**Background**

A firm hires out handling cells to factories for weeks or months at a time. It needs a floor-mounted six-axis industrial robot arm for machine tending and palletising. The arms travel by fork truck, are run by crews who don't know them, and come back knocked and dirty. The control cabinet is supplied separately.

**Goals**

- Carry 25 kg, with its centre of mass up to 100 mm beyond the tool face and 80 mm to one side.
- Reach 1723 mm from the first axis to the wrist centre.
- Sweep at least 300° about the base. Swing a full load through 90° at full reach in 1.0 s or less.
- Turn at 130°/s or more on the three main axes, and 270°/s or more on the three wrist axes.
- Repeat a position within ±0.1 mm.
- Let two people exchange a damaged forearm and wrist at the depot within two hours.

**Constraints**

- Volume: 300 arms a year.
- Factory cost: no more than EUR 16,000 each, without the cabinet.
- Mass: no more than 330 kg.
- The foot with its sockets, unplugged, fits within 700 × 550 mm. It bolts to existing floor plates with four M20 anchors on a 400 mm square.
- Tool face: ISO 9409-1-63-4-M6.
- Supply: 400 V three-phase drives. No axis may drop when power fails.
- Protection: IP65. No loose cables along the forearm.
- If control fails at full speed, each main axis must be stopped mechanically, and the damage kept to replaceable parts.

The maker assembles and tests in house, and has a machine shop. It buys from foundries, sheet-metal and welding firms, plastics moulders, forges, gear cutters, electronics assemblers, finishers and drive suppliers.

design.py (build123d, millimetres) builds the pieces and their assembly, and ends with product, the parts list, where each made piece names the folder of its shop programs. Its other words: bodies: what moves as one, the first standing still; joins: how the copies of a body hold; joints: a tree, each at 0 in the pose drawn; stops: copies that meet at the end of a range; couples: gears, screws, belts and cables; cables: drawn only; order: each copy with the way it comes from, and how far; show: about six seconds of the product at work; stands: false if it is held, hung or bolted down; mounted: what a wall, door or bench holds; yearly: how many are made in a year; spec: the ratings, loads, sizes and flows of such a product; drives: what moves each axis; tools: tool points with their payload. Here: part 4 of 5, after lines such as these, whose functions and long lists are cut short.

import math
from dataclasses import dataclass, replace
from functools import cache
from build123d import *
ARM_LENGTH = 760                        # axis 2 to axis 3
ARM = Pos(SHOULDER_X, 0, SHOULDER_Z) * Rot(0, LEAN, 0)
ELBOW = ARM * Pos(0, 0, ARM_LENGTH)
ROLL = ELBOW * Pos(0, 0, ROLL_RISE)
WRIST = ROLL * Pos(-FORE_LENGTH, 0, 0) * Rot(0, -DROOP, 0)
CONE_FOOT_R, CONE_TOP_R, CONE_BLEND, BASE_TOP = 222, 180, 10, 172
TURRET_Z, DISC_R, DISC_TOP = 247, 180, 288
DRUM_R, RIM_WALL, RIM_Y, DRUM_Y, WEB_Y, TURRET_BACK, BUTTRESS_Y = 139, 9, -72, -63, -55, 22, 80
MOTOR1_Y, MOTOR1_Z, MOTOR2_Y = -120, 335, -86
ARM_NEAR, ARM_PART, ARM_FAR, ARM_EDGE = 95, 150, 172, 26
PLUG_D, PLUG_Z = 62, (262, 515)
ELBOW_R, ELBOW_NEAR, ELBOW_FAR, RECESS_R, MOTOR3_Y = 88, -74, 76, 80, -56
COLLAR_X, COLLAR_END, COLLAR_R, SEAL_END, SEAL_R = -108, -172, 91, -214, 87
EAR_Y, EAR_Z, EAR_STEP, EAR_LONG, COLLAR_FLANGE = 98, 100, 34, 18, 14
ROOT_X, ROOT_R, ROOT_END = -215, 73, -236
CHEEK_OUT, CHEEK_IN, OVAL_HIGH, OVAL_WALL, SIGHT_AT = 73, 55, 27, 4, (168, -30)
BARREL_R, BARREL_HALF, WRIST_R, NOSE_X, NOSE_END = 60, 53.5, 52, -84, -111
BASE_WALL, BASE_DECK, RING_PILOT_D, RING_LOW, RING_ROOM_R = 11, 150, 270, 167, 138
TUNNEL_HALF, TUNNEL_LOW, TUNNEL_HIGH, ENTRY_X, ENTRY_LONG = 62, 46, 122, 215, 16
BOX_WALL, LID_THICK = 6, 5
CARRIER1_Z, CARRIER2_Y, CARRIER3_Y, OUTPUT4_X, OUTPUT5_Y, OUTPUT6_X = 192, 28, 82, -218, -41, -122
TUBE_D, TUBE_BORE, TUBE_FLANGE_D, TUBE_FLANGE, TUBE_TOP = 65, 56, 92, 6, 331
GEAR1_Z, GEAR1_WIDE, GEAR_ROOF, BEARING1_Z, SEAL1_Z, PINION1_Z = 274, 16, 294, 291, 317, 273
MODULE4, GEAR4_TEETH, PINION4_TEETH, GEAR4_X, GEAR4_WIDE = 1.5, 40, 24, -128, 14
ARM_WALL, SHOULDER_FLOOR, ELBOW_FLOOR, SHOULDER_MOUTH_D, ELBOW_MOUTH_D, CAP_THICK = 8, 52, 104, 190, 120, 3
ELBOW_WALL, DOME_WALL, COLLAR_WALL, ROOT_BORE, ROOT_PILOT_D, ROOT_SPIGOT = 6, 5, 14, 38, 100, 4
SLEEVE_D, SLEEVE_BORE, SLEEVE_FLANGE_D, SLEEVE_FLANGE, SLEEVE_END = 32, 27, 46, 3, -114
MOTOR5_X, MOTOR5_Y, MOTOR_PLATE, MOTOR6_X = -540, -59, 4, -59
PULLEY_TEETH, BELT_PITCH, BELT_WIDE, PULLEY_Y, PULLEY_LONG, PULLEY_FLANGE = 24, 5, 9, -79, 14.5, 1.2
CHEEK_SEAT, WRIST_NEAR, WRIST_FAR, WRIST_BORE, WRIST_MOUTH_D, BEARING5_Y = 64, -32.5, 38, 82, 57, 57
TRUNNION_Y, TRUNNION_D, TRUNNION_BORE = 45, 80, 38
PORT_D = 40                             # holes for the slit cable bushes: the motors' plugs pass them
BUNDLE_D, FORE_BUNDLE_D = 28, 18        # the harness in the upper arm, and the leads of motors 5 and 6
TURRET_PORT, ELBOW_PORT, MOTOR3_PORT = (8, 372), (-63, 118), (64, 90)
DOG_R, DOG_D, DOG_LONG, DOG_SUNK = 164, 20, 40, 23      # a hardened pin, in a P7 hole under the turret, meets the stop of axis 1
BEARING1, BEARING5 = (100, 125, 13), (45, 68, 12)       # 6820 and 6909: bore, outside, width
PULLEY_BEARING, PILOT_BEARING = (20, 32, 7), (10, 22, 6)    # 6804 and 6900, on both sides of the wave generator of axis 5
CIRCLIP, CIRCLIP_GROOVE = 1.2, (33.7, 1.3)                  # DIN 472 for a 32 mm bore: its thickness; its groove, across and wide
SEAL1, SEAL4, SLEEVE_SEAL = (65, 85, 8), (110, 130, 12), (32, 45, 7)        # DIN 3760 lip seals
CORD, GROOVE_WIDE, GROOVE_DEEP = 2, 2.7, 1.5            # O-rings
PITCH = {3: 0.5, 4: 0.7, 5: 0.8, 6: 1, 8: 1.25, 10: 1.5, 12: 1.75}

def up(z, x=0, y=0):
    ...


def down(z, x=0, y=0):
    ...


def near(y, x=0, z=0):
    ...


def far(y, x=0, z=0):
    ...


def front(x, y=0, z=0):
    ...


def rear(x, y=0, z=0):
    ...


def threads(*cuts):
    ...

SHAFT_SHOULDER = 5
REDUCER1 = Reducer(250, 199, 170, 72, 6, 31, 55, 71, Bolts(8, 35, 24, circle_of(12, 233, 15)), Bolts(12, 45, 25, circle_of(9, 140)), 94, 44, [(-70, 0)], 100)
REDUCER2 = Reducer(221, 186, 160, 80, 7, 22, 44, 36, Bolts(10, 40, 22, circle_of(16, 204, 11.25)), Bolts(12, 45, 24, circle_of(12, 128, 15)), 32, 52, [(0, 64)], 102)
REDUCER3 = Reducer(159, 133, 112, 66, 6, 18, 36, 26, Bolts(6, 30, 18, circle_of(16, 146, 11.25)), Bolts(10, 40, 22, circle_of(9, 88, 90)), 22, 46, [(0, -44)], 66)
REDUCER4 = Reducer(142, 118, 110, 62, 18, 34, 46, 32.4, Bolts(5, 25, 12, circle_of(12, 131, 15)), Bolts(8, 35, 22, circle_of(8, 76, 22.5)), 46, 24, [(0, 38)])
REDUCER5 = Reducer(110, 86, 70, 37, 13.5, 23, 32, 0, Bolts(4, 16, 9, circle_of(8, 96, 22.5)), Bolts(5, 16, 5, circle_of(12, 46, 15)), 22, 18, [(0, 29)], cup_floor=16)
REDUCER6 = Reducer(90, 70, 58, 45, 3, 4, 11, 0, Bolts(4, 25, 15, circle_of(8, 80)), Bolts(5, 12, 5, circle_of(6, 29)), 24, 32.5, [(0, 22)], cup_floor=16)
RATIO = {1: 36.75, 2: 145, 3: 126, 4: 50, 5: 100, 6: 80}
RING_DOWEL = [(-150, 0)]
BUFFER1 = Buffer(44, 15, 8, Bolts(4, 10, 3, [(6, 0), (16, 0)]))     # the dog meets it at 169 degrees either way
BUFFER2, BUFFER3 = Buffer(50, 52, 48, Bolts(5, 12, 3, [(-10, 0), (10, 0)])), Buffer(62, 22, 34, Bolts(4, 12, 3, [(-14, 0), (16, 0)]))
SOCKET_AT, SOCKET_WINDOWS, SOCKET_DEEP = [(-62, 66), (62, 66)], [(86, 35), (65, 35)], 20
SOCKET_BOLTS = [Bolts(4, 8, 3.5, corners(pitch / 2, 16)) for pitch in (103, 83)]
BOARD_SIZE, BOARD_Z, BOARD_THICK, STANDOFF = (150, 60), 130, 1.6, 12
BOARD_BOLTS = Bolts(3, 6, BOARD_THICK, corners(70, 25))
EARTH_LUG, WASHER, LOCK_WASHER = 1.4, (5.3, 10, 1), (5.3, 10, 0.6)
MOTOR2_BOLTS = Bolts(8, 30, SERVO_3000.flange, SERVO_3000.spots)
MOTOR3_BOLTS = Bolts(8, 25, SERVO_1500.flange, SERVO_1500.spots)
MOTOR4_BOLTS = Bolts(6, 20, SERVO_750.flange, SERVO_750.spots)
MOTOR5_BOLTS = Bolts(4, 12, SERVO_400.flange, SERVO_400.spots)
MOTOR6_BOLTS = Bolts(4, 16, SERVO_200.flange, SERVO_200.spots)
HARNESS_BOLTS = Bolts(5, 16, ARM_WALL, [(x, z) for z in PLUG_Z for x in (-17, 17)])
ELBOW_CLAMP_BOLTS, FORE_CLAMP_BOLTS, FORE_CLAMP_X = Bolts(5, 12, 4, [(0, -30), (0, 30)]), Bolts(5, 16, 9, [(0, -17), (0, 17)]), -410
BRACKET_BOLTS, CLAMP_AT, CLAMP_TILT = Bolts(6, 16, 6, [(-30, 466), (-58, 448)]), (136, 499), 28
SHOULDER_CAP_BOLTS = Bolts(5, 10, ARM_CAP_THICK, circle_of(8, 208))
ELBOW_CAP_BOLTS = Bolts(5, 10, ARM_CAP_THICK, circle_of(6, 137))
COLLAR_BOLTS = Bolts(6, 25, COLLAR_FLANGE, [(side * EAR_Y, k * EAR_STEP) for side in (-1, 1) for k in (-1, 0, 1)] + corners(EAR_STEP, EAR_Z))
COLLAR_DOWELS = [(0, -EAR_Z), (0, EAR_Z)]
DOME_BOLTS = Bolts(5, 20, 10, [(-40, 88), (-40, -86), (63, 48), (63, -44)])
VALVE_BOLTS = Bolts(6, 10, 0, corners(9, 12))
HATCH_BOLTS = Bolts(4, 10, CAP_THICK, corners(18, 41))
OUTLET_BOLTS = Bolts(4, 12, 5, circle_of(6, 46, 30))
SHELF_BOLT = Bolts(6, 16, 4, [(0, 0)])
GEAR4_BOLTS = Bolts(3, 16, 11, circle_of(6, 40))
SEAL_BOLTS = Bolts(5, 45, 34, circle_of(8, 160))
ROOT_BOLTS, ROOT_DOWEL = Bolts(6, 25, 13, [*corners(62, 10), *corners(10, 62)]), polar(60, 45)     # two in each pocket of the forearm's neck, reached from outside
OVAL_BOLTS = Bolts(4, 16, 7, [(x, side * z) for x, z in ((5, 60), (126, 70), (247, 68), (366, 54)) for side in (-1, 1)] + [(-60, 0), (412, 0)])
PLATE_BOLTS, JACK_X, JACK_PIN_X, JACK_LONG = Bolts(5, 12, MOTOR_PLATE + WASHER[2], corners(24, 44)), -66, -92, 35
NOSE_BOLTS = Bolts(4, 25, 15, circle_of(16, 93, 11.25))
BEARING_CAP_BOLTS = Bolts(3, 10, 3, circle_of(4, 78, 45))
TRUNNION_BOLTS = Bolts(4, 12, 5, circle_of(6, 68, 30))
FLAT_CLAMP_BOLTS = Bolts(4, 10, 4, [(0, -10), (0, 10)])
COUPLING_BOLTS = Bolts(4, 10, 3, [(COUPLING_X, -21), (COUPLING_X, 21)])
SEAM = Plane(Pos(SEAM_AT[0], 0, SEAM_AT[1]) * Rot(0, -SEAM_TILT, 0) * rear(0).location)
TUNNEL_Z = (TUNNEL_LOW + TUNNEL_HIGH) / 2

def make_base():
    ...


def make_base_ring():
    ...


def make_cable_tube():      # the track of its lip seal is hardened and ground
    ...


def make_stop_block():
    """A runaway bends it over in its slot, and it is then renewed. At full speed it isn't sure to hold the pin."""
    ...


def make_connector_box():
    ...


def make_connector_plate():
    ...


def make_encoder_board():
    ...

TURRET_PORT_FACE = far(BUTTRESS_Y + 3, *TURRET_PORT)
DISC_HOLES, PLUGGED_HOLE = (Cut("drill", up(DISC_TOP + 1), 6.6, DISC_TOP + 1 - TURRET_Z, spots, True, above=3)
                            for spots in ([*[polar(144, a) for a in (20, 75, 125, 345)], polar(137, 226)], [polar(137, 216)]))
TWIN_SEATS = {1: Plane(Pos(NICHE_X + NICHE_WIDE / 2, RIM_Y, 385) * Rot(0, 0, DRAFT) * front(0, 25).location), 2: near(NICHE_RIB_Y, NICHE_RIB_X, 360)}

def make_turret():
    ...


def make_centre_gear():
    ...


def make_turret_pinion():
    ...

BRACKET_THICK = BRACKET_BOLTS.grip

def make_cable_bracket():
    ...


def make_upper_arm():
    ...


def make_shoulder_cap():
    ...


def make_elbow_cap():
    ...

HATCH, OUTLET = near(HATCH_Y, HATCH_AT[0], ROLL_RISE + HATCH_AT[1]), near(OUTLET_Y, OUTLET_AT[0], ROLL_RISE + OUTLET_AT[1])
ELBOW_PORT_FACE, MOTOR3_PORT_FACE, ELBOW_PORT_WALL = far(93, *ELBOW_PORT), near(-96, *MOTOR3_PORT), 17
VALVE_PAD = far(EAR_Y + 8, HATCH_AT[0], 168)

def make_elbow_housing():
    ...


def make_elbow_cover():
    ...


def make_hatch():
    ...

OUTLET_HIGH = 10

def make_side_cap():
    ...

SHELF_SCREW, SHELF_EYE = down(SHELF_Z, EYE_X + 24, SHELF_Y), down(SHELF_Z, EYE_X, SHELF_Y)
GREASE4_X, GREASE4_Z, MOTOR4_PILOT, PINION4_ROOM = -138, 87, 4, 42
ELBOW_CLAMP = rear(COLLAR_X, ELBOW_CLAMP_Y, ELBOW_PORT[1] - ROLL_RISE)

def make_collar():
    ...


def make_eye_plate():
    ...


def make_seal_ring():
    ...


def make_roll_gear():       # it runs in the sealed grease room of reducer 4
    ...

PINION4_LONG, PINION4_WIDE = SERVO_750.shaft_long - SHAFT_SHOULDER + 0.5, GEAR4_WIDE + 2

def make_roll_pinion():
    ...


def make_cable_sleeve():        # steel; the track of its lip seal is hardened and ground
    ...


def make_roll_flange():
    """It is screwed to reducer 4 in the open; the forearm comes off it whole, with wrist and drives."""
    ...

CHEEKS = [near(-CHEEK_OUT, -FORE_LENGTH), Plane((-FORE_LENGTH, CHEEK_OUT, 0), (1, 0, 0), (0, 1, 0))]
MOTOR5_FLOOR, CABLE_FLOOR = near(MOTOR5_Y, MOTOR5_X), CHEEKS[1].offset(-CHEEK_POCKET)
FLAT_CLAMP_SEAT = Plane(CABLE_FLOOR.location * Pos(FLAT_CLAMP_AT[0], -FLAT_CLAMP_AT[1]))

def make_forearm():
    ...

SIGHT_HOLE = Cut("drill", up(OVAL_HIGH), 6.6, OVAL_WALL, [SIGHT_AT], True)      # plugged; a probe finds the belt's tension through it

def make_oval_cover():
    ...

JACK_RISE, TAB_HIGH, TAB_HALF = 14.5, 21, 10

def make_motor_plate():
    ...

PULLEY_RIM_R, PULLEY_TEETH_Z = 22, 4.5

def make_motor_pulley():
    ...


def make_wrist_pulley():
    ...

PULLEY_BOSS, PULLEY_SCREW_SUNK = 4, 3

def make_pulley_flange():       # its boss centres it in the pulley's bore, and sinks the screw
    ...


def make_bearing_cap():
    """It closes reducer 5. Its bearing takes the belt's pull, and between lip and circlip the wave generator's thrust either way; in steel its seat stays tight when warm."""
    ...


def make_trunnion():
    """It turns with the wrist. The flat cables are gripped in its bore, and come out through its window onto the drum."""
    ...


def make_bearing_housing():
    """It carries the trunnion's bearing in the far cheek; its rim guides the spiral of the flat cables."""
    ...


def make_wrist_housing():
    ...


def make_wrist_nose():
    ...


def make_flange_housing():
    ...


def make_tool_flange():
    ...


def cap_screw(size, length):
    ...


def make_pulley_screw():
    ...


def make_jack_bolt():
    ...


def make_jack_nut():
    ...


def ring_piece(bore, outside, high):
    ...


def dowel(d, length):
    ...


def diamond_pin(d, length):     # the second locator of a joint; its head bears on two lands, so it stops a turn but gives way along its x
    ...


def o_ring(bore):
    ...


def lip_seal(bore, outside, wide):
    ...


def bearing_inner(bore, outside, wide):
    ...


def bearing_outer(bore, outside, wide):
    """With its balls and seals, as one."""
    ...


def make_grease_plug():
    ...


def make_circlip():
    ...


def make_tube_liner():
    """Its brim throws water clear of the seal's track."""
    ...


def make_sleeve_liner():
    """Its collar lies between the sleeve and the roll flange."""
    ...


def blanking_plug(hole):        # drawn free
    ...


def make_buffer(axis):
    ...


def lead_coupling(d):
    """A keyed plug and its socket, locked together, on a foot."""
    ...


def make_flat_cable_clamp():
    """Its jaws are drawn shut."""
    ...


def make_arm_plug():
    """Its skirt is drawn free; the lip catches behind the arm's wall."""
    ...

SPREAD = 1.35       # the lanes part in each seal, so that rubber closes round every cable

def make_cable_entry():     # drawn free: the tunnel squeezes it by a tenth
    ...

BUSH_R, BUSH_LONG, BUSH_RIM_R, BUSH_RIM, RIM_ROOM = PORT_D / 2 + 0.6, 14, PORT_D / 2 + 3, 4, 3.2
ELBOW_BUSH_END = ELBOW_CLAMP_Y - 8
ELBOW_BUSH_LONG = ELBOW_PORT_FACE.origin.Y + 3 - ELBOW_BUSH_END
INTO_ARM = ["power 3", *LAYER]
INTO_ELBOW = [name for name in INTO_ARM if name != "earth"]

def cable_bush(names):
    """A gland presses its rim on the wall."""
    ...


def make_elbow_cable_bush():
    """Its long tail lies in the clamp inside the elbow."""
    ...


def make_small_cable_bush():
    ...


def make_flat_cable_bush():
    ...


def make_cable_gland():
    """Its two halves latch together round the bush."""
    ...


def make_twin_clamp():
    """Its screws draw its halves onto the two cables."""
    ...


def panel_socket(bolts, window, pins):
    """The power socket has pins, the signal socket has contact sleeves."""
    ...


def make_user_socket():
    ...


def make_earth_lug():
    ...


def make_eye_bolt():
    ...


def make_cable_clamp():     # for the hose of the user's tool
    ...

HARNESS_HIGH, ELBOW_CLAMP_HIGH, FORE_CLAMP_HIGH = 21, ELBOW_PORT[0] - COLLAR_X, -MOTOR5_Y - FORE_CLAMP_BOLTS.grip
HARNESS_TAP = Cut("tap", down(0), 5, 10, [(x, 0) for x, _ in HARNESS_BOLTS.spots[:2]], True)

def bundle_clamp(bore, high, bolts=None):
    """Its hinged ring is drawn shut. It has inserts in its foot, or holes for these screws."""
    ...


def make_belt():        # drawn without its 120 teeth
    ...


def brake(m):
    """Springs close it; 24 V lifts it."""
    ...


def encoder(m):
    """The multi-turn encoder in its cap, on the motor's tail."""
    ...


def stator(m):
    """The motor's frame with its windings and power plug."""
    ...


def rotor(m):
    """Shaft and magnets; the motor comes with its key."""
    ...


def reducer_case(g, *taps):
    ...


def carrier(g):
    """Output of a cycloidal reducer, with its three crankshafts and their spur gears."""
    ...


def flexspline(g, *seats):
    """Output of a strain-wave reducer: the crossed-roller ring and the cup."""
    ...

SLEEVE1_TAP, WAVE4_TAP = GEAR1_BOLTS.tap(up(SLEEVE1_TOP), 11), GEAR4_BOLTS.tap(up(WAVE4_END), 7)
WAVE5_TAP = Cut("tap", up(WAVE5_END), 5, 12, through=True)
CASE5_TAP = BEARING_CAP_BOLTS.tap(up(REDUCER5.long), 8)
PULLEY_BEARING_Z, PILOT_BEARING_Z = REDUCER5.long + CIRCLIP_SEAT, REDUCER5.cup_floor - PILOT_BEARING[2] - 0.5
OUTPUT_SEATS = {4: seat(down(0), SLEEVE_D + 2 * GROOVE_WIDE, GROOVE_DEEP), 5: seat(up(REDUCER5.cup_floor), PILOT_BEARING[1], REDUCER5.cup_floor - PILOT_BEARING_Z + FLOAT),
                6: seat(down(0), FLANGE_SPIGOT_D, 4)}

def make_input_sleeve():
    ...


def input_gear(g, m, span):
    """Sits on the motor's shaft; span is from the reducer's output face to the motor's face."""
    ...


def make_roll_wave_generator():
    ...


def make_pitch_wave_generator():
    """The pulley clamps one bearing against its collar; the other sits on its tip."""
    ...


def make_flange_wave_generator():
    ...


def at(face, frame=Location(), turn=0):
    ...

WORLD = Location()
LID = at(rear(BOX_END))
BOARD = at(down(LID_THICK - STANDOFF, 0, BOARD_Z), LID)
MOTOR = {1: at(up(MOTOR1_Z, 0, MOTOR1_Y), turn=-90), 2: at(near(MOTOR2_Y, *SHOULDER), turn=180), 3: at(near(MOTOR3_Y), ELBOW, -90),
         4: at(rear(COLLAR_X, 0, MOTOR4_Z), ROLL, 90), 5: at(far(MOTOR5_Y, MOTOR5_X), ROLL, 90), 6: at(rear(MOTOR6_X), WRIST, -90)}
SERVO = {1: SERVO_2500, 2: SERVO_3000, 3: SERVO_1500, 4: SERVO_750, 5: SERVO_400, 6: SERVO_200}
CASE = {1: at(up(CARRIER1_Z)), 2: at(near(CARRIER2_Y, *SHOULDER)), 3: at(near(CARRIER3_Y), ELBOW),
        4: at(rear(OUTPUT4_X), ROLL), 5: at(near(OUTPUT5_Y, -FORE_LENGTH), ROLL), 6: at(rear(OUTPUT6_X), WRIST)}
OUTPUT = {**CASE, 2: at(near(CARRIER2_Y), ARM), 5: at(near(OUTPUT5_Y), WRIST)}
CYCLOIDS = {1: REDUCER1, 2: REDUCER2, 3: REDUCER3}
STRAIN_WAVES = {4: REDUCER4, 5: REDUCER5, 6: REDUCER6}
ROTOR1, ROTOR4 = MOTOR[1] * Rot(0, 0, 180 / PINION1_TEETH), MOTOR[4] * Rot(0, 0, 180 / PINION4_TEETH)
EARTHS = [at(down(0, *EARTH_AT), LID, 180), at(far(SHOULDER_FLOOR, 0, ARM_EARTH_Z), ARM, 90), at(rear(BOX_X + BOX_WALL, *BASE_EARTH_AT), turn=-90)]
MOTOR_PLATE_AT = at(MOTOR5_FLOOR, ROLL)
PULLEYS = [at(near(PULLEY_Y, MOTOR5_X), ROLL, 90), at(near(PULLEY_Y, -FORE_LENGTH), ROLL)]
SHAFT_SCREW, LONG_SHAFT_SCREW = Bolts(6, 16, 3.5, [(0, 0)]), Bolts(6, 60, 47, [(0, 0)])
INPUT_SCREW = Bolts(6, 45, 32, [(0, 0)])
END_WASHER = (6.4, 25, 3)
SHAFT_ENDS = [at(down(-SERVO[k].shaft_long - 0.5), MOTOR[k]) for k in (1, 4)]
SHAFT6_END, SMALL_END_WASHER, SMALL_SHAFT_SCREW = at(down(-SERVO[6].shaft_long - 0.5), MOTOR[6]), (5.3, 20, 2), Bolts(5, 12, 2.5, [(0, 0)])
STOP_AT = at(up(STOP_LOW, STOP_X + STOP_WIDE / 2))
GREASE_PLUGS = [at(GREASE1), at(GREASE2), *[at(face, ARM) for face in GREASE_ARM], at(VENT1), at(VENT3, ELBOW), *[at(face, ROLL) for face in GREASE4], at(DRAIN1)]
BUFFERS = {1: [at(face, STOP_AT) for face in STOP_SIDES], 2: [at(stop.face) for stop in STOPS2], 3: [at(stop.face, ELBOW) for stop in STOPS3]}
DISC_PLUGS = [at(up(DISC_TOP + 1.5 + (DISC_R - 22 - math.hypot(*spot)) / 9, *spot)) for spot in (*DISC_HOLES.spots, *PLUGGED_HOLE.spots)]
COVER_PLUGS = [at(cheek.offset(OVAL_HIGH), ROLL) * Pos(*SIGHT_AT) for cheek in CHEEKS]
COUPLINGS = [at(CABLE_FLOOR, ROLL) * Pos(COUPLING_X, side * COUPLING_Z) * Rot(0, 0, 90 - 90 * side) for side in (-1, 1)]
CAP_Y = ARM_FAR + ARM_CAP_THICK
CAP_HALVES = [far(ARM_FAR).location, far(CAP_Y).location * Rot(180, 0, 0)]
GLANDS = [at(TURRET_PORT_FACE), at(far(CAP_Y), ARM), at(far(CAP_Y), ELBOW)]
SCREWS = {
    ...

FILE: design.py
    "Carrier 2 screw": (REDUCER2.out_bolts, [at(far(SHOULDER_FLOOR), ARM)]),
    "Motor 2 screw": (MOTOR2_BOLTS, [at(up(MOTOR2_BOLTS.grip), MOTOR[2])]),
    "Input 2 screw": (INPUT_SCREW, [at(down(REDUCER2.input_from), CASE[2])]),
    "Harness screw": (HARNESS_BOLTS, [at(far(ARM_FAR), ARM)]),
    "Shoulder cap screw": (SHOULDER_CAP_BOLTS, [at(far(CAP_Y), ARM)]),
    "Elbow cap screw": (ELBOW_CAP_BOLTS, [at(far(CAP_Y), ELBOW)]),
    "Case 3 screw": (REDUCER3.case_bolts, [at(down(REDUCER3.flange_from), CASE[3])]),
    "Carrier 3 screw": (REDUCER3.out_bolts, [at(far(ELBOW_FLOOR), ELBOW)]),
    "Motor 3 screw": (MOTOR3_BOLTS, [at(up(MOTOR3_BOLTS.grip), MOTOR[3])]),
    "Input 3 screw": (LONG_SHAFT_SCREW, [at(down(REDUCER3.input_from), CASE[3])]),
    "Collar screw": (COLLAR_BOLTS, [at(front(COLLAR_X - COLLAR_FLANGE), ROLL)]),
    "Elbow cover screw": (DOME_BOLTS, [at(SEAM.offset(DOME_BOLTS.grip), ELBOW)]),
    "Valve pad screw": (VALVE_BOLTS, [at(VALVE_PAD, ELBOW)]),
    "Hatch screw": (HATCH_BOLTS, [at(HATCH.offset(CAP_THICK), ELBOW)]),
    "Side cap screw": (OUTLET_BOLTS, [at(OUTLET.offset(OUTLET_BOLTS.grip), ELBOW)]),
    "Eye plate screw": (SHELF_BOLT, [at(SHELF_SCREW.offset(SHELF_BOLT.grip), ROLL)]),
    "Case 4 screw": (REDUCER4.case_bolts, [at(down(REDUCER4.flange_from), CASE[4])]),
    "Roll gear screw": (GEAR4_BOLTS, [at(rear(GEAR4_X), ROLL)]),
    "Seal ring screw": (SEAL_BOLTS, [at(front(COLLAR_END - SEAL_BOLTS.grip), ROLL)]),
    "Motor 4 screw": (MOTOR4_BOLTS, [at(up(MOTOR4_BOLTS.grip), MOTOR[4])]),
    "Elbow clamp screw": (ELBOW_CLAMP_BOLTS, [at(ELBOW_CLAMP.offset(ELBOW_CLAMP_BOLTS.grip), ROLL)]),
    "Forearm clamp screw": (FORE_CLAMP_BOLTS, [at(near(MOTOR5_Y, FORE_CLAMP_X), ROLL)]),
    "Coupling screw": (COUPLING_BOLTS, [at(CABLE_FLOOR.offset(COUPLING_BOLTS.grip), ROLL)]),
    "Flat clamp screw": (FLAT_CLAMP_BOLTS, [at(FLAT_CLAMP_SEAT.offset(FLAT_CLAMP_BOLTS.grip), ROLL)]),
    "Trunnion screw": (TRUNNION_BOLTS, [at(far(TRUNNION_Y + TRUNNION_BOLTS.grip), WRIST)]),
    "Bearing cap screw": (BEARING_CAP_BOLTS, [at(up(REDUCER5.long + BEARING_CAP_BOLTS.grip), CASE[5])]),
    "Input 6 screw": (SMALL_SHAFT_SCREW, [at(up(SMALL_END_WASHER[2]), SHAFT6_END)]),
    "Output 4 screw": (REDUCER4.out_bolts, [at(front(OUTPUT4_X - REDUCER4.out_bolts.grip), ROLL)]),
    "Root screw": (ROOT_BOLTS, [at(front(ROOT_END - ROOT_BOLTS.grip), ROLL)]),
    "Cheek screw": (REDUCER5.case_bolts, [at(cheek, ROLL) for cheek in CHEEKS]),
    "Output 5 screw": (REDUCER5.out_bolts, [at(down(-REDUCER5.out_bolts.grip), OUTPUT[5])]),
    "Motor 5 screw": (MOTOR5_BOLTS, [at(up(MOTOR5_BOLTS.grip), MOTOR[5])]),

    "Motor plate screw": (PLATE_BOLTS, [at(up(PLATE_BOLTS.grip), MOTOR_PLATE_AT)]),
    "Oval cover screw": (OVAL_BOLTS, [at(cheek.offset(OVAL_BOLTS.grip), ROLL) for cheek in CHEEKS]),
    "Motor 6 screw": (MOTOR6_BOLTS, [at(up(MOTOR6_BOLTS.grip), MOTOR[6])]),
    "Nose screw": (NOSE_BOLTS, [at(front(NOSE_X - NOSE_BOLTS.grip), WRIST)]),
    "Case 6 screw": (REDUCER6.case_bolts, [at(front(NOSE_END - REDUCER6.case_bolts.grip), WRIST)]),
    "Flange screw": (REDUCER6.out_bolts, [at(down(-REDUCER6.out_bolts.grip), CASE[6])]),
}


def screwed(name):
    bolts, faces = SCREWS[name]
    return [face * Pos(*spot) * cap_screw(bolts.size, bolts.length) for face in faces for spot in bolts.spots]


# ================================================================ the harness's way
X, Y, Z = (1, 0, 0), (0, 1, 0), (0, 0, 1)
BACK_X, BACK_Y, BACK_Z = (-1, 0, 0), (0, -1, 0), (0, 0, -1)


def point(frame, *p):
    return [round(v, 3) for v in (frame * Pos(*p)).position]


def way(frame, *v):
    return [round(c, 5) for c in ((frame * Pos(*v)).position - frame.position).normalized()]


def leads(body, frame, *rows, spread=1):
    """Points of a cable's way on one body: x, y, z and the heading there."""
    return [(body, Vector(point(frame, *row[:3])), Vector(way(frame, *row[3])), spread) for row in rows]


def sections(route):
    """A plane across the bundle at each point; it follows the route without twisting."""
    side, before, planes = Vector(Y), route[0][2], []
    for _, place, heading, _ in route:
        if before.cross(heading).length > 1e-6:
            side = side.rotate(Axis((0, 0, 0), before.cross(heading)), before.get_angle(heading))
        planes.append(Plane(place, side, heading))
        before = heading
    return planes


def in_lane(route, u, v):
    """One cable's own line in the bundle."""
    return [(body, plane.from_local_coords((spread * u, spread * v, 0)), heading, 1) for (body, _, heading, spread), plane in zip(route, sections(route))]


def along_y(body, frame, spot, *ys):
    return leads(body, frame, *[(spot[0], y, spot[1], Y if ys[-1] > ys[0] else BACK_Y) for y in ys], spread=SPREAD)


# The harness is torsion cable, good for 360 degrees a metre either way. Each cable is sealed and gripped in its own hole at the entry seal and at every bush.
CLAMP_Y, SOCKET_END, LOOP_Y, ELBOW_LOOP_Y = ARM_FAR - ARM_WALL - HARNESS_HIGH, LID_THICK - SOCKET_DEEP, CAP_Y + 12, CAP_Y + 25
BUSH_IN, BUSH_OUT = (RIM_ROOM - BUSH_LONG) / 2, (RIM_ROOM + BUSH_LONG) / 2      # the ends of a bush, from the wall that its gland sits on
IN_ENTRY = leads("base", WORLD, (ENTRY_X + ENTRY_LONG + 2, 0, TUNNEL_Z, BACK_X), (ENTRY_X - 2, 0, TUNNEL_Z, BACK_X), spread=SPREAD)
TO_TURRET = [*IN_ENTRY, *leads("base", WORLD, (70, 0, TUNNEL_Z, BACK_X), (0, 0, 154, Z)), *leads("turret", WORLD, (0, 0, 326, Z))]
TO_GLAND = [*TO_TURRET, *leads("turret", WORLD, (5, 46, TURRET_PORT[1], (0.12, 1, 0)), spread=1.15),
            *along_y("turret", WORLD, TURRET_PORT, *[TURRET_PORT_FACE.origin.Y + y for y in (BUSH_IN, BUSH_OUT)])]
SHOULDER_LOOP = [TO_GLAND[-1], *leads("turret", WORLD, (TURRET_PORT[0], LOOP_Y, TURRET_PORT[1], Y), (-81, LOOP_Y + 110, 444, (-0.78, 0, 0.63)), spread=SPREAD),
                 *leads("upper arm", ARM, (0, CAP_Y + BUSH_OUT, 0, BACK_Y), spread=SPREAD)]
TO_SHOULDER_CAP = [*TO_GLAND[:-1], *SHOULDER_LOOP, *leads("upper arm", ARM, (0, CAP_Y + BUSH_IN, 0, BACK_Y), spread=SPREAD)]
TO_ARM = [*TO_SHOULDER_CAP, *leads("upper arm", ARM, (0, 126, 46, Z), spread=1.15)]
TO_ELBOW_CAP = [*TO_ARM, *leads("upper arm", ARM, *[(0, CLAMP_Y, z, Z) for z in PLUG_Z]), *leads("upper arm", ARM, (0, 128, ARM_LENGTH - 44, Z), spread=1.15),
                *along_y("upper arm", ELBOW, (0, 0), CAP_Y + BUSH_IN, CAP_Y + BUSH_OUT)]
ELBOW_LOOP = [TO_ELBOW_CAP[-1], *leads("upper arm", ELBOW, (0, ELBOW_LOOP_Y, 0, Y), spread=SPREAD), *leads("elbow", ELBOW, (3, ELBOW_LOOP_Y + 76, 77, (-0.47, 0, 0.88)), spread=SPREAD),
              *along_y("elbow", ELBOW, ELBOW_PORT, ELBOW_LOOP_Y, ELBOW_BUSH_END + ELBOW_BUSH_LONG)]
TO_ELBOW = [*TO_ELBOW_CAP[:-1], *ELBOW_LOOP, *leads("elbow", ELBOW, (ELBOW_PORT[0], ELBOW_BUSH_END, ELBOW_PORT[1], BACK_Y), spread=SPREAD)]


def at_end(route):
    return sections(route)[-1].location


if __name__ == "__main__":
    oval_cover, pulley_flange, shoulder_cap, elbow_cap, bush = make_oval_cover(), make_pulley_flange(), make_shoulder_cap(), make_elbow_cap(), cable_bush(INTO_ARM)
    assembly = Compound(children=[
        WORLD * make_base(),  # Base-1
        WORLD * make_base_ring(),  # Base ring-1
        at(up(BASE_TOP - 10, *RING_DOWEL[0])) * dowel(10, 20),  # Ring dowel-1
        STOP_AT * make_stop_block(),  # Stop block-1
        *[place * make_buffer(1) for place in BUFFERS[1]],  # Axis 1 buffer
        *[place * make_buffer(2) for place in BUFFERS[2]],  # Axis 2 buffer
        *[place * make_buffer(3) for place in BUFFERS[3]],  # Axis 3 buffer
        at(up(RING_LOW)) * make_cable_tube(),  # Cable tube-1
        at(up(TUBE_TOP)) * make_tube_liner(),  # Tube liner-1
        at(up(RING_LOW + GROOVE_DEEP / 2)) * o_ring(TUBE_D),  # Tube O-ring-1
        WORLD * make_connector_box(),  # Connector box-1
        LID * make_connector_plate(),  # Connector plate-1
        at(up(LID_THICK, *SOCKET_AT[0]), LID) * panel_socket(SOCKET_BOLTS[0], SOCKET_WINDOWS[0], True),  # Socket-1
        at(up(LID_THICK, *SOCKET_AT[1]), LID) * panel_socket(SOCKET_BOLTS[1], SOCKET_WINDOWS[1], False),  # Signal socket-1
        *[at(down(LID_THICK, x, BOARD_Z + y), LID) * ring_piece(3, 4.2, STANDOFF) for x, y in BOARD_BOLTS.spots],  # Standoff
        BOARD * make_encoder_board(),  # Encoder board-1
        *[at(up(LOCK_WASHER[2]), place) * make_earth_lug() for place in EARTHS],  # Earth lug
        *[place * ring_piece(*LOCK_WASHER) for place in EARTHS],  # Toothed washer
        *[at(up(LOCK_WASHER[2] + EARTH_LUG), place) * ring_piece(*WASHER) for place in EARTHS],  # Earth washer
        at(rear(ENTRY_X)) * make_cable_entry(),  # Cable entry-1
        OUTPUT[1] * carrier(REDUCER1),  # Reducer 1 carrier-1
        CASE[1] * reducer_case(REDUCER1),  # Reducer 1 case-1
        CASE[1] * make_input_sleeve(),  # Reducer 1 input-1
        *[OUTPUT[k] * Pos(*g.dowel[0], -g.dowel_hole.depth) * Rot(0, 0, g.dowel_angle) * diamond_pin(*g.dowel_size) for k, g in CYCLOIDS.items()],  # Carrier dowel
        *[OUTPUT[k] * Pos(*g.dowel[0], -g.dowel_hole.depth) * Rot(0, 0, g.dowel_angle) * diamond_pin(*g.dowel_size) for k, g in STRAIN_WAVES.items()],  # Output dowel
        OUTPUT[1] * Pos(0, 0, GROOVE_DEEP - CORD / 2) * o_ring(REDUCER1.ring_d),  # Carrier 1 O-ring-1
        OUTPUT[2] * Pos(0, 0, GROOVE_DEEP - CORD / 2) * o_ring(REDUCER2.ring_d),  # Carrier 2 O-ring-1
        OUTPUT[3] * Pos(0, 0, GROOVE_DEEP - CORD / 2) * o_ring(REDUCER3.ring_d),  # Carrier 3 O-ring-1
        CASE[1] * Pos(0, 0, REDUCER1.flange_to + 6 + GROOVE_WIDE / 2) * o_ring(REDUCER1.body_d - 2 * GROOVE_DEEP),  # Case 1 O-ring-1
        CASE[2] * Pos(0, 0, REDUCER2.flange_to + 6 + GROOVE_WIDE / 2) * o_ring(REDUCER2.body_d - 2 * GROOVE_DEEP),  # Case 2 O-ring-1
        CASE[3] * Pos(0, 0, REDUCER3.flange_to + 6 + GROOVE_WIDE / 2) * o_ring(REDUCER3.body_d - 2 * GROOVE_DEEP),  # Case 3 O-ring-1
        CASE[4] * Pos(0, 0, REDUCER4.flange_to + 6 + GROOVE_WIDE / 2) * o_ring(REDUCER4.body_d - 2 * GROOVE_DEEP),  # Case 4 O-ring-1
        *[MOTOR[k] * Pos(0, 0, CORD / 2 - GROOVE_DEEP) * o_ring(SERVO[k].pilot) for k in (1, 3)],  # Motor O-ring
        MOTOR[2] * Pos(0, 0, CORD / 2 - GROOVE_DEEP) * o_ring(SERVO[2].pilot),  # Motor 2 O-ring-1
        MOTOR[4] * Pos(0, 0, CORD / 2 - GROOVE_DEEP - MOTOR4_PILOT) * o_ring(PINION4_ROOM + 2),  # Motor 4 O-ring-1
        MOTOR[6] * Pos(0, 0, CORD / 2 - GROOVE_DEEP) * o_ring(SERVO[6].pilot),  # Motor 6 O-ring-1
        CASE[4] * Pos(0, 0, GROOVE_DEEP - CORD / 2) * o_ring(SLEEVE_D),  # Sleeve O-ring-1
        WORLD * make_turret(),  # Turret-1
        at(up(GEAR1_Z)) * make_centre_gear(),  # Centre gear-1
        at(up(BEARING1_Z)) * bearing_inner(*BEARING1),  # Gear bearing inner-1
        at(up(BEARING1_Z)) * bearing_outer(*BEARING1),  # Gear bearing outer-1
        at(up(SEAL1_Z)) * lip_seal(*SEAL1),  # Tube seal-1
        at(down(TURRET_Z + DOG_SUNK, -DOG_R)) * dowel(DOG_D, DOG_LONG),  # Stop dog-1
        *[place * blanking_plug(DISC_HOLES.d) for place in DISC_PLUGS],  # Disc plug
        MOTOR[1] * stator(SERVO[1]),  # Motor 1 stator-1
        MOTOR[1] * brake(SERVO[1]),  # Motor 1 brake-1
        MOTOR[1] * encoder(SERVO[1]),  # Motor 1 encoder-1
        ROTOR1 * rotor(SERVO[1]),  # Motor 1 rotor-1
        ROTOR1 * Pos(0, 0, PINION1_Z - MOTOR1_Z) * make_turret_pinion(),  # Turret pinion-1
        *[end * ring_piece(*END_WASHER) for end in SHAFT_ENDS],  # End washer
        at(near(TURRET_BACK + BRACKET_THICK)) * make_cable_bracket(),  # Cable bracket-1
        at(near(TURRET_BACK, *CLAMP_AT), turn=CLAMP_TILT) * make_cable_clamp(),  # Cable clamp-1
        *[place * make_grease_plug() for place in GREASE_PLUGS],  # Grease plug
        *[at(face) * make_twin_clamp() for face in TWIN_SEATS.values()],  # Twin clamp
        *[place * make_cable_gland() for place in GLANDS],  # Cable gland
        *[at_end(route) * bush for route in (TO_GLAND, TO_SHOULDER_CAP)],  # Cable bush
        at_end(TO_ELBOW_CAP) * cable_bush(INTO_ELBOW),  # Elbow cap bush-1
        at_end(TO_ELBOW) * make_elbow_cable_bush(),  # Elbow cable bush-1
        CASE[2] * reducer_case(REDUCER2),  # Reducer 2 case-1
        OUTPUT[2] * carrier(REDUCER2),  # Reducer 2 carrier-1
        CASE[2] * Rot(0, 0, 180) * input_gear(REDUCER2, SERVO[2], CARRIER2_Y - MOTOR2_Y),  # Reducer 2 input-1
        MOTOR[2] * stator(SERVO[2]),  # Motor 2 stator-1
        MOTOR[2] * brake(SERVO[2]),  # Motor 2 brake-1
        MOTOR[2] * encoder(SERVO[2]),  # Motor 2 encoder-1
        MOTOR[2] * rotor(SERVO[2]),  # Motor 2 rotor-1
        ARM * make_upper_arm(),  # Upper arm-1
        *[at(far(ARM_NEAR - 0.5, 0, z), ARM) * make_arm_plug() for z in PLUG_Z],  # Arm plug
        *[at(near(ARM_FAR - ARM_WALL, 0, z), ARM) * bundle_clamp(BUNDLE_D, HARNESS_HIGH) for z in PLUG_Z],  # Harness clamp
        *[ARM * half * shoulder_cap for half in CAP_HALVES],  # Shoulder cap
        *[ELBOW * half * elbow_cap for half in CAP_HALVES],  # Elbow cap
        CASE[3] * reducer_case(REDUCER3),  # Reducer 3 case-1
        OUTPUT[3] * carrier(REDUCER3),  # Reducer 3 carrier-1
        CASE[3] * Rot(0, 0, -90) * input_gear(REDUCER3, SERVO[3], CARRIER3_Y - MOTOR3_Y),  # Reducer 3 input-1
        MOTOR[3] * stator(SERVO[3]),  # Motor 3 stator-1
        MOTOR[3] * brake(SERVO[3]),  # Motor 3 brake-1
        MOTOR[3] * encoder(SERVO[3]),  # Motor 3 encoder-1
        MOTOR[3] * rotor(SERVO[3]),  # Motor 3 rotor-1
        ELBOW * make_elbow_housing(),  # Elbow housing-1
        at(SEAM, ELBOW) * make_elbow_cover(),  # Elbow cover-1
        at(HATCH, ELBOW) * make_hatch(),  # Hatch-1
        at(OUTLET, ELBOW) * make_side_cap(),  # Side cap-1
        at(OUTLET.offset(OUTLET_HIGH), ELBOW) * make_user_socket(),  # User socket-1
        at(MOTOR3_PORT_FACE, ELBOW) * make_small_cable_bush(),  # Small cable bush-1
        ROLL * make_collar(),  # Collar-1
        at(rear(COLLAR_X - COLLAR_WALL), ROLL) * lip_seal(*SLEEVE_SEAL),  # Sleeve seal-1
        at(ELBOW_CLAMP, ROLL, 90) * bundle_clamp(PORT_D, ELBOW_CLAMP_HIGH, ELBOW_CLAMP_BOLTS),  # Elbow clamp-1
        at(rear(COLLAR_X - 8, *COLLAR_DOWELS[0]), ROLL) * dowel(6, 16),  # Collar dowel-1
        at(front(COLLAR_X + 8, *COLLAR_DOWELS[1]), ROLL, 90) * diamond_pin(6, 16),  # Collar diamond pin-1
        at(SHELF_EYE, ROLL) * make_eye_plate(),  # Eye plate-1
        at(SHELF_EYE.offset(SHELF_BOLT.grip), ROLL) * make_eye_bolt(),  # Eye bolt-1
        CASE[4] * reducer_case(REDUCER4),  # Reducer 4 case-1
        CASE[4] * flexspline(REDUCER4, OUTPUT_SEATS[4]),  # Reducer 4 output-1
        CASE[4] * make_roll_wave_generator(),  # Reducer 4 input-1
        at(front(GEAR4_X), ROLL) * make_roll_gear(),  # Roll gear-1
        ROTOR4 * Pos(0, 0, -SHAFT_SHOULDER - PINION4_LONG) * make_roll_pinion(),  # Roll pinion-1
        MOTOR[4] * stator(SERVO[4]),  # Motor 4 stator-1
        MOTOR[4] * brake(SERVO[4]),  # Motor 4 brake-1
        MOTOR[4] * encoder(SERVO[4]),  # Motor 4 encoder-1
        ROTOR4 * rotor(SERVO[4]),  # Motor 4 rotor-1
        at(front(COLLAR_END), ROLL) * make_seal_ring(),  # Seal ring-1
        at(front(SEAL_END + SEAL4[2]), ROLL) * lip_seal(*SEAL4),  # Roll seal-1
        CASE[4] * make_cable_sleeve(),  # Cable sleeve-1
        CASE[4] * make_sleeve_liner(),  # Sleeve liner-1
        at(front(ROOT_X), ROLL) * make_roll_flange(),  # Roll flange-1
        at(rear(ROOT_END - 6, *ROOT_DOWEL), ROLL) * dowel(6, 12),  # Root dowel-1
        ROLL * make_forearm(),  # Forearm-1
        at(far(-FORE_CLAMP_HIGH, FORE_CLAMP_X), ROLL, 90) * bundle_clamp(FORE_BUNDLE_D, FORE_CLAMP_HIGH),  # Forearm clamp-1
        COUPLINGS[0] * lead_coupling(16),  # Lead coupling-1
        COUPLINGS[1] * lead_coupling(13),  # Signal coupling-1
        at(FLAT_CLAMP_SEAT, ROLL) * make_flat_cable_clamp(),  # Flat cable clamp-1
        *[at(cheek, ROLL) * oval_cover for cheek in CHEEKS],  # Oval cover
        *[place * blanking_plug(SIGHT_HOLE.d) for place in COVER_PLUGS],  # Cover plug
        CASE[5] * reducer_case(REDUCER5, CASE5_TAP),  # Reducer 5 case-1
        OUTPUT[5] * flexspline(REDUCER5, OUTPUT_SEATS[5]),  # Reducer 5 output-1
        CASE[5] * make_pitch_wave_generator(),  # Reducer 5 input-1
        at(up(REDUCER5.long), CASE[5]) * make_bearing_cap(),  # Bearing cap-1
        at(up(PULLEY_BEARING_Z), CASE[5]) * bearing_inner(*PULLEY_BEARING),  # Pulley bearing inner-1
        at(up(PULLEY_BEARING_Z), CASE[5]) * bearing_outer(*PULLEY_BEARING),  # Pulley bearing outer-1
        at(up(PULLEY_BEARING_Z - CIRCLIP_GROOVE[1]), CASE[5]) * make_circlip(),  # Circlip-1
        at(up(PILOT_BEARING_Z), CASE[5]) * bearing_inner(*PILOT_BEARING),  # Pilot bearing inner-1
        at(up(PILOT_BEARING_Z), CASE[5]) * bearing_outer(*PILOT_BEARING),  # Pilot bearing outer-1
        MOTOR[5] * stator(SERVO[5]),  # Wrist stator-1
        MOTOR[5] * brake(SERVO[5]),  # Wrist brake-1
        MOTOR[5] * encoder(SERVO[5]),  # Wrist encoder-1
        MOTOR[5] * rotor(SERVO[5]),  # Wrist rotor-1
        MOTOR[6] * stator(SERVO[6]),  # Motor 6 stator-1
        MOTOR[6] * brake(SERVO[6]),  # Motor 6 brake-1
        MOTOR[6] * encoder(SERVO[6]),  # Motor 6 encoder-1
        MOTOR[6] * rotor(SERVO[6]),  # Motor 6 rotor-1
        SHAFT6_END * ring_piece(*SMALL_END_WASHER),  # Small end washer-1
        MOTOR_PLATE_AT * make_motor_plate(),  # Motor plate-1
        *[at(up(MOTOR_PLATE, *spot), MOTOR_PLATE_AT) * ring_piece(*WASHER) for spot in PLATE_BOLTS.spots],  # Washer
        at(up(-9, JACK_PIN_X), MOTOR_PLATE_AT) * dowel(8, 28),  # Jack pin-1
        at(rear(JACK_PIN_X + 4 + JACK_LONG, 0, JACK_RISE), MOTOR_PLATE_AT) * make_jack_bolt(),  # Jack bolt-1
        at(rear(JACK_X + MOTOR_PLATE, 0, JACK_RISE), MOTOR_PLATE_AT) * make_jack_nut(),  # Jack nut-1
        PULLEYS[0] * make_motor_pulley(),  # Motor pulley-1
        PULLEYS[1] * make_wrist_pulley(),  # Wrist pulley-1
        *[place * Pos(0, 0, PULLEY_LONG) * pulley_flange for place in PULLEYS],  # Pulley flange
        *[place * Pos(0, 0, PULLEY_LONG + PULLEY_FLANGE - PULLEY_SCREW_SUNK) * make_pulley_screw() for place in PULLEYS],  # Pulley screw
        PULLEYS[1] * Pos(0, 0, PULLEY_TEETH_Z + 0.5) * make_belt(),  # Belt-1
        at(CHEEKS[1].offset(CHEEK_IN - CHEEK_OUT), ROLL) * make_bearing_housing(),  # Bearing housing-1
        at(far(TRUNNION_Y), WRIST) * make_trunnion(),  # Trunnion-1
        at(far(TRUNNION_Y + TRUNNION_BOLTS.grip), WRIST) * make_flat_cable_bush(),  # Flat cable bush-1
        at(far(BEARING5_Y), WRIST) * bearing_inner(*BEARING5),  # Wrist bearing inner-1
        at(far(BEARING5_Y), WRIST) * bearing_outer(*BEARING5),  # Wrist bearing outer-1
        WRIST * make_wrist_housing(),  # Wrist housing-1
        at(front(NOSE_X), WRIST) * make_wrist_nose(),  # Wrist nose-1
        CASE[6] * reducer_case(REDUCER6),  # Reducer 6 case-1
        CASE[6] * flexspline(REDUCER6, OUTPUT_SEATS[6]),  # Reducer 6 output-1
        CASE[6] * Rot(0, 0, -90) * make_flange_wave_generator(),  # Reducer 6 input-1
        at(front(NOSE_END), WRIST) * make_flange_housing(),  # Flange housing-1
        at(front(OUTPUT6_X), WRIST) * make_tool_flange(),  # Tool flange-1
        *screwed("Ring screw"),  # Ring screw
        *screwed("Stop screw"),  # Stop screw
        *screwed("Carrier 1 screw"),  # Carrier 1 screw
        *screwed("Tube screw"),  # Tube screw
        *screwed("Box screw"),  # Box screw
        *screwed("Plate screw"),  # Plate screw
        *screwed("Socket screw"),  # Socket screw
        *screwed("Signal socket screw"),  # Signal socket screw
        *screwed("Board screw"),  # Board screw
        *screwed("Earth screw"),  # Earth screw
        *screwed("Case 1 screw"),  # Case 1 screw
        *screwed("Centre gear screw"),  # Centre gear screw
        *screwed("Buffer 1 screw"),  # Buffer 1 screw
        *screwed("Buffer 2 screw"),  # Buffer 2 screw
        *screwed("Buffer 3 screw"),  # Buffer 3 screw
        *screwed("Base earth screw"),  # Base earth screw
        *screwed("Gland screw"),  # Gland screw
        *screwed("Twin clamp screw"),  # Twin clamp screw
        *screwed("Motor 1 screw"),  # Motor 1 screw
        *screwed("Pinion screw"),  # Pinion screw
        *screwed("Bracket screw"),  # Bracket screw
        *screwed("Clamp screw"),  # Clamp screw
        *screwed("Case 2 screw"),  # Case 2 screw
        *screwed("Carrier 2 screw"),  # Carrier 2 screw
        *screwed("Motor 2 screw"),  # Motor 2 screw
        *screwed("Input 2 screw"),  # Input 2 screw
        *screwed("Harness screw"),  # Harness screw
        *screwed("Shoulder cap screw"),  # Shoulder cap screw
        *screwed("Elbow cap screw"),  # Elbow cap screw
        *screwed("Case 3 screw"),  # Case 3 screw
        *screwed("Carrier 3 screw"),  # Carrier 3 screw
        *screwed("Motor 3 screw"),  # Motor 3 screw
        *screwed("Input 3 screw"),  # Input 3 screw
        *screwed("Collar screw"),  # Collar screw
        *screwed("Elbow cover screw"),  # Elbow cover screw
        *screwed("Valve pad screw"),  # Valve pad screw
        *screwed("Hatch screw"),  # Hatch screw
        *screwed("Side cap screw"),  # Side cap screw
        *screwed("Eye plate screw"),  # Eye plate screw
        *screwed("Case 4 screw"),  # Case 4 screw
        *screwed("Roll gear screw"),  # Roll gear screw
        *screwed("Seal ring screw"),  # Seal ring screw
        *screwed("Motor 4 screw"),  # Motor 4 screw
        *screwed("Elbow clamp screw"),  # Elbow clamp screw
        *screwed("Forearm clamp screw"),  # Forearm clamp screw
        *screwed("Coupling screw"),  # Coupling screw
        *screwed("Flat clamp screw"),  # Flat clamp screw
        *screwed("Trunnion screw"),  # Trunnion screw
        *screwed("Bearing cap screw"),  # Bearing cap screw
        *screwed("Input 6 screw"),  # Input 6 screw
        *screwed("Output 4 screw"),  # Output 4 screw
        *screwed("Root screw"),  # Root screw
        *screwed("Cheek screw"),  # Cheek screw
        *screwed("Output 5 screw"),  # Output 5 screw
        *screwed("Motor 5 screw"),  # Motor 5 screw
        *screwed("Motor plate screw"),  # Motor plate screw
        *screwed("Oval cover screw"),  # Oval cover screw
        *screwed("Motor 6 screw"),  # Motor 6 screw
        *screwed("Nose screw"),  # Nose screw
        *screwed("Case 6 screw"),  # Case 6 screw
        *screwed("Flange screw"),  # Flange screw
    ])


# ================================================================ the product
def copies(name, which=None):
    """The names of a piece's copies; all of them for a set of screws."""
    if which is None:
        which = range(1, len(SCREWS[name][0].spots) * len(SCREWS[name][1]) + 1) if name in SCREWS else [1]
    return [f"{name}-{k}" for k in which]


def named(*names):
    return [copy for name in names for copy in ([name] if name.rpartition("-")[2].isdigit() or name[0] == "@" else copies(name))]


WHITE, BLACK = "#ececec paint", "black paint"
MADE = {
    "Base": ("cast iron", BLACK), "Base ring": ("ductile iron", BLACK), "Stop block": ("structural steel S355", "blackened steel"), "Cable tube": ("steel C45", "blackened steel"),
    "Connector box": ("aluminium A356", BLACK), "Connector plate": ("mild steel S235", BLACK), "Encoder board": ("FR4", "green plastic"),
    "Turret": ("ductile iron", WHITE), "Centre gear": ("alloy steel 42CrMo4", "steel"), "Turret pinion": ("alloy steel 42CrMo4", "steel"),
    "Cable bracket": ("structural steel S355", WHITE), "Upper arm": ("ductile iron", WHITE),
    "Shoulder cap": ("aluminium 5052-H32", WHITE), "Elbow cap": ("aluminium 5052-H32", WHITE), "Elbow housing": ("aluminium A356", WHITE),
    "Elbow cover": ("aluminium A356", WHITE), "Hatch": ("aluminium 5052-H32", WHITE), "Side cap": ("aluminium 6061-T6", WHITE), "Collar": ("aluminium A356", WHITE),
    "Eye plate": ("mild steel S235", WHITE), "Seal ring": ("aluminium 6061-T6", WHITE), "Roll gear": ("alloy steel 42CrMo4", "steel"),
    "Roll pinion": ("alloy steel 42CrMo4", "steel"), "Cable sleeve": ("steel C45", "blackened steel"), "Forearm": ("aluminium A356", WHITE),
    "Oval cover": ("aluminium A356", WHITE), "Motor plate": ("mild steel S235", "zinc steel"), "Motor pulley": ("aluminium 6061-T6", "aluminium"), "Wrist pulley": ("aluminium 6061-T6", "aluminium"),
    "Pulley flange": ("structural steel S355", "zinc steel"), "Trunnion": ("aluminium 6061-T6", "aluminium"), "Wrist housing": ("aluminium A356", WHITE),
    "Wrist nose": ("aluminium 6061-T6", WHITE), "Flange housing": ("aluminium 6061-T6", BLACK), "Tool flange": ("steel C45", "blackened steel"), "Bearing cap": ("steel C45", "blackened steel"),
    "Roll flange": ("aluminium 6061-T6", WHITE), "Bearing housing": ("aluminium 6061-T6", "aluminium"),
}
BLACK_SCREWS = ("Ring screw", "Stop screw", "Buffer 1 screw", "Plate screw", "Motor 1 screw", "Motor 2 screw", "Motor 3 screw", "Case 6 screw", "Flange screw")


def unit(name, grams, finish="steel", material="steel", *taps):
    return {"bought": name, "grams": grams, "finish": finish, "material": material, **({"threads": threads(*taps)} if taps else {})}


def male(d, pitch, length):
    return {"threads": [{"male": True, "d": d, "pitch": pitch, "from": [0, 0, 0], "to": [0, 0, -length]}]}


def servo(name, motor, watts, grams, most=5000):
    bought = f"AC servo motor {motor.frame} frame 400 V {watts} W 3000 rpm ({most} at most), with shaft oil seal, 24 V brake and absolute encoder"
    return {f"{name} stator": unit(bought, 0.6 * grams, BLACK, "aluminium"), f"{name} rotor": unit(bought, 0.2 * grams, "steel", "steel", motor.end_tap),
            f"{name} brake": unit(bought, 0.15 * grams), f"{name} encoder": unit(bought, 0.05 * grams, BLACK, "aluminium")}

def gearing(k, g, kind, grams, *input_taps):
    bought, output = f"{kind} reducer {g.flange_d} mm, {RATIO[k]}:1", "carrier" if g.ring_d else "output"
    return {f"Reducer {k} case": unit(bought, 0.42 * grams, "blackened steel", "steel", *([CASE5_TAP] if g is REDUCER5 else [])),
            f"Reducer {k} {output}": unit(bought, 0.55 * grams, "steel", "steel", g.out_tap),
            f"Reducer {k} input": unit(bought, (0.02 if g in (REDUCER2, REDUCER3) else 0.07) * grams, "steel", "steel", *input_taps)}


def ring_name(bore):
    return {"bought": f"ORING {bore:g}x{CORD}", "material": "rubber NBR"}


BOUGHT = {
    **servo("Motor 1", SERVO[1], 2500, 7000), **servo("Motor 2", SERVO[2], 3000, 13000), **servo("Motor 3", SERVO[3], 1500, 5800),
    **servo("Motor 4", SERVO[4], 750, 3100), **servo("Wrist", SERVO[5], 400, 1600, 6000), **servo("Motor 6", SERVO[6], 200, 1300, 6000),
    **gearing(1, REDUCER1, "hollow cycloidal", 19500, SLEEVE1_TAP), **gearing(2, REDUCER2, "cycloidal", 14500), **gearing(3, REDUCER3, "cycloidal", 6600),
    **gearing(4, REDUCER4, "hollow strain wave", 3100, WAVE4_TAP), **gearing(5, REDUCER5, "high-torque strain wave", 1260, WAVE5_TAP), **gearing(6, REDUCER6, "strain wave", 980),
    "Gear bearing inner": unit("ball bearing 6820-2RS C3", 110), "Gear bearing outer": unit("ball bearing 6820-2RS C3", 200),
    "Wrist bearing inner": unit("ball bearing 6909-2RS C3", 45), "Wrist bearing outer": unit("ball bearing 6909-2RS C3", 85),
    "Pulley bearing inner": unit("ball bearing 6804-2RS C3", 6), "Pulley bearing outer": unit("ball bearing 6804-2RS C3", 12),
    "Pilot bearing inner": unit("ball bearing 6900-2RS", 3), "Pilot bearing outer": unit("ball bearing 6900-2RS", 7),
    "Circlip": {**unit("circlip DIN 472 32x1.2", 2.3, "blackened steel", "spring steel"), "flexible": True},
    "Sleeve seal": unit("lip seal DIN 3760 32x45x7", 9, "black rubber", "rubber NBR"),
    "Tube seal": unit("lip seal DIN 3760 65x85x8", 25, "black rubber", "rubber NBR"), "Roll seal": unit("lip seal DIN 3760 110x130x12", 60, "black rubber", "rubber NBR"),
    **{f"Carrier {k} O-ring": ring_name(g.ring_d) for k, g in CYCLOIDS.items()},
    # the case rings are 2% under their grooves, and are drawn stretched
    **{f"Case {k} O-ring": unit(f"NBR 70 O-ring, bore {round(0.98 * (g.body_d - 2 * GROOVE_DEEP))}, cord {CORD}", round(g.body_d / 80, 1), "black rubber", "rubber NBR")
       for k, g in {**CYCLOIDS, 4: REDUCER4}.items()},
    "Motor 4 O-ring": ring_name(PINION4_ROOM + 2), "Motor 6 O-ring": ring_name(SERVO[6].pilot), "Sleeve O-ring": ring_name(SLEEVE_D),
    "Motor O-ring": ring_name(SERVO[1].pilot), "Motor 2 O-ring": ring_name(SERVO[2].pilot), "Tube O-ring": ring_name(TUBE_D),
    "Ring dowel": {"bought": "ISO2338 10x20"}, "Collar dowel": {"bought": "ISO2338 6x16"}, "Jack pin": {"bought": "ISO2338 8x28"},
    "Carrier dowel": unit("hardened diamond locating pin, shank 8 p6 x 10, head 7.96 x 10", 6.5), "Collar diamond pin": unit("hardened diamond locating pin, shank 6 p6 x 8, head 5.96 x 8", 3),
    "Standoff": {"bought": f"STANDOFF M3x{STANDOFF}"}, "Washer": {"bought": "ISO7089 M5"}, "Jack bolt": {"bought": f"ISO4017 M4x{JACK_LONG}"}, "Jack nut": {"bought": "ISO4032 M4"},
    "Pulley screw": {"bought": "ISO7380 M5x12"}, "End washer": unit("shaft end washer 6.4x25x3", 11), "Small end washer": unit("shaft end washer 5.3x20x2", 5),
    "Output dowel": unit("hardened diamond locating pin, shank 6 p6 x 6, head 5.96 x 6", 2.2),
    "Root dowel": {"bought": "ISO2338 6x12"}, "Stop dog": unit(f"hardened dowel pin ISO 8734 {DOG_D} m6 x {DOG_LONG}", 98),
    **{f"Axis {k} buffer": unit(f"polyurethane buffer {b.long}x{b.wide}x{b.high}, 90 Shore A, {plates}", grams, f"{colour} rubber", "rubber PU")
       for k, b, plates, grams, colour in ((1, BUFFER1, "on a steel foot", 9, "black"), (2, BUFFER2, "between 3 mm steel plates", 240, "light grey"), (3, BUFFER3, "between 3 mm steel plates", 102, "light grey"))},
    "Socket": unit("heavy-duty panel socket, size 16B, keyed, modular 500 V pin insert: 4 x 40 A, 16 x 16 A, 12 x 10 A", 260, "dark grey paint", "aluminium"),
    "Signal socket": unit("heavy-duty panel socket, size 10B, keyed, screened, female signal insert: 32 x 5 A, 50 V", 200, "dark grey paint", "aluminium"),
    "User socket": {**unit("circular signal socket M23, 12 poles, M20x1.5", 70, "zinc steel", "brass"), **male(20, 1.5, 12)},
    "Earth lug": unit("ring terminal M5, 4 mm2", 2, "copper", "copper"), "Eye bolt": {**unit("eye bolt DIN 580 M8", 60, "zinc steel"), **male(8, PITCH[8], 13)},
    "Grease plug": {**unit("screw plug DIN 908 M10x1", 6, "zinc steel"), **male(10, 1, 8)},
    "Cable bush": unit("slit sealing insert 40 mm, IP65, 10 holes of 3.5 to 9 mm", 18, "black rubber", "rubber NBR"),
    "Elbow cap bush": unit("slit sealing insert 40 mm, IP65, 9 holes of 6 to 9 mm", 18, "black rubber", "rubber NBR"),
    "Elbow cable bush": unit("long slit sealing grommet 40 mm, IP65, 9 holes of 6 to 9 mm", 58, "black rubber", "rubber NBR"),
    "Small cable bush": unit("slit sealing grommet 40 mm, IP65, holes of 6 and 9 mm", 26, "light grey rubber", "rubber NBR"),
    "Flat cable bush": unit("slit sealing insert 38 mm for two flat cables 10x2", 19, "black rubber", "rubber NBR"),
    "Cable gland": unit("split flange gland for a 40 mm sealing insert, IP65", 16, "black plastic", "PA6"),
    "Tube liner": unit("edge bush with rain collar for a 56 mm tube", 13, "black plastic", "PA6"), "Sleeve liner": unit("polyamide collar bush 27x1.5, cut to length", 16, "white plastic", "PA6"),
    **{name: unit("blanking plug for a 6.6 mm hole", 0.5, "light grey rubber", "rubber NBR") for name in ("Disc plug", "Cover plug")},
    "Lead coupling": unit("keyed in-line connector M16, 7 poles, 630 V, with foot and a cable clamp at each end", 16, "black plastic", "PA6"),
    "Signal coupling": unit("in-line signal connector M12, A-coded, 8 poles, 30 V, with foot and a cable clamp at each end", 11, "black plastic", "PA6"),
    "Flat cable clamp": unit("clamp for flat cable 20x2, on a foot", 6, "black plastic", "PA6"), "Twin clamp": unit("twin cable clamp block for 11 and 6 mm", 19, "light grey plastic", "PA6"),
    "Elbow clamp": unit("hinged clamp 40 mm on a post", 20, "black plastic", "PA6"),
    "Forearm clamp": unit("hinged cable bundle clamp 18 mm on a post with M5 inserts", 20, "black plastic", "PA6", HARNESS_TAP),
    "Arm plug": unit("blanking plug with lip for a 56 mm hole", 16, "#303030 plastic", "rubber NBR"), "Cable clamp": unit("hose clamp block 14 mm", 16, "light grey plastic", "PA6"),
    "Harness clamp": unit("hinged cable bundle clamp 28 mm with M5 inserts", 14, "black plastic", "PA6", HARNESS_TAP),
    "Cable entry": unit("split cable entry seal 124x76 with strain relief", 160, "black rubber", "rubber NBR"), "Toothed washer": unit("toothed lock washer DIN 6798 A M5", 0.3, "zinc steel"),
    "Earth washer": {"bought": "ISO7089 M5"},
    "Belt": unit("timing belt HTD 600-5M-9", 20, "black rubber", "rubber CR"),
    **{name: {"bought": f"ISO4762 M{bolts.size}x{bolts.length} 12.9", "finish": "blackened steel" if name in BLACK_SCREWS else "zinc steel"} for name, (bolts, _) in SCREWS.items()},
}

MOTOR_NAME = {k: "Wrist" if k == 5 else f"Motor {k}" for k in SERVO}
MOTOR_FRAME = {k: [f"{name} {part}-1" for part in ("stator", "brake", "encoder")] for k, name in MOTOR_NAME.items()}
MOTOR_SHAFT = {k: f"{name} rotor-1" for k, name in MOTOR_NAME.items()}
DISC_PLUG_COPIES = copies("Disc plug", range(1, len(DISC_PLUGS) + 1))
BUFFER_COPIES = {k: copies(f"Axis {k} buffer", (1, 2)) for k in BUFFERS}
MOTOR_COPIES = {k: [*MOTOR_FRAME[k], MOTOR_SHAFT[k]] for k in SERVO}
BODIES = {
    "base": named("Base"),
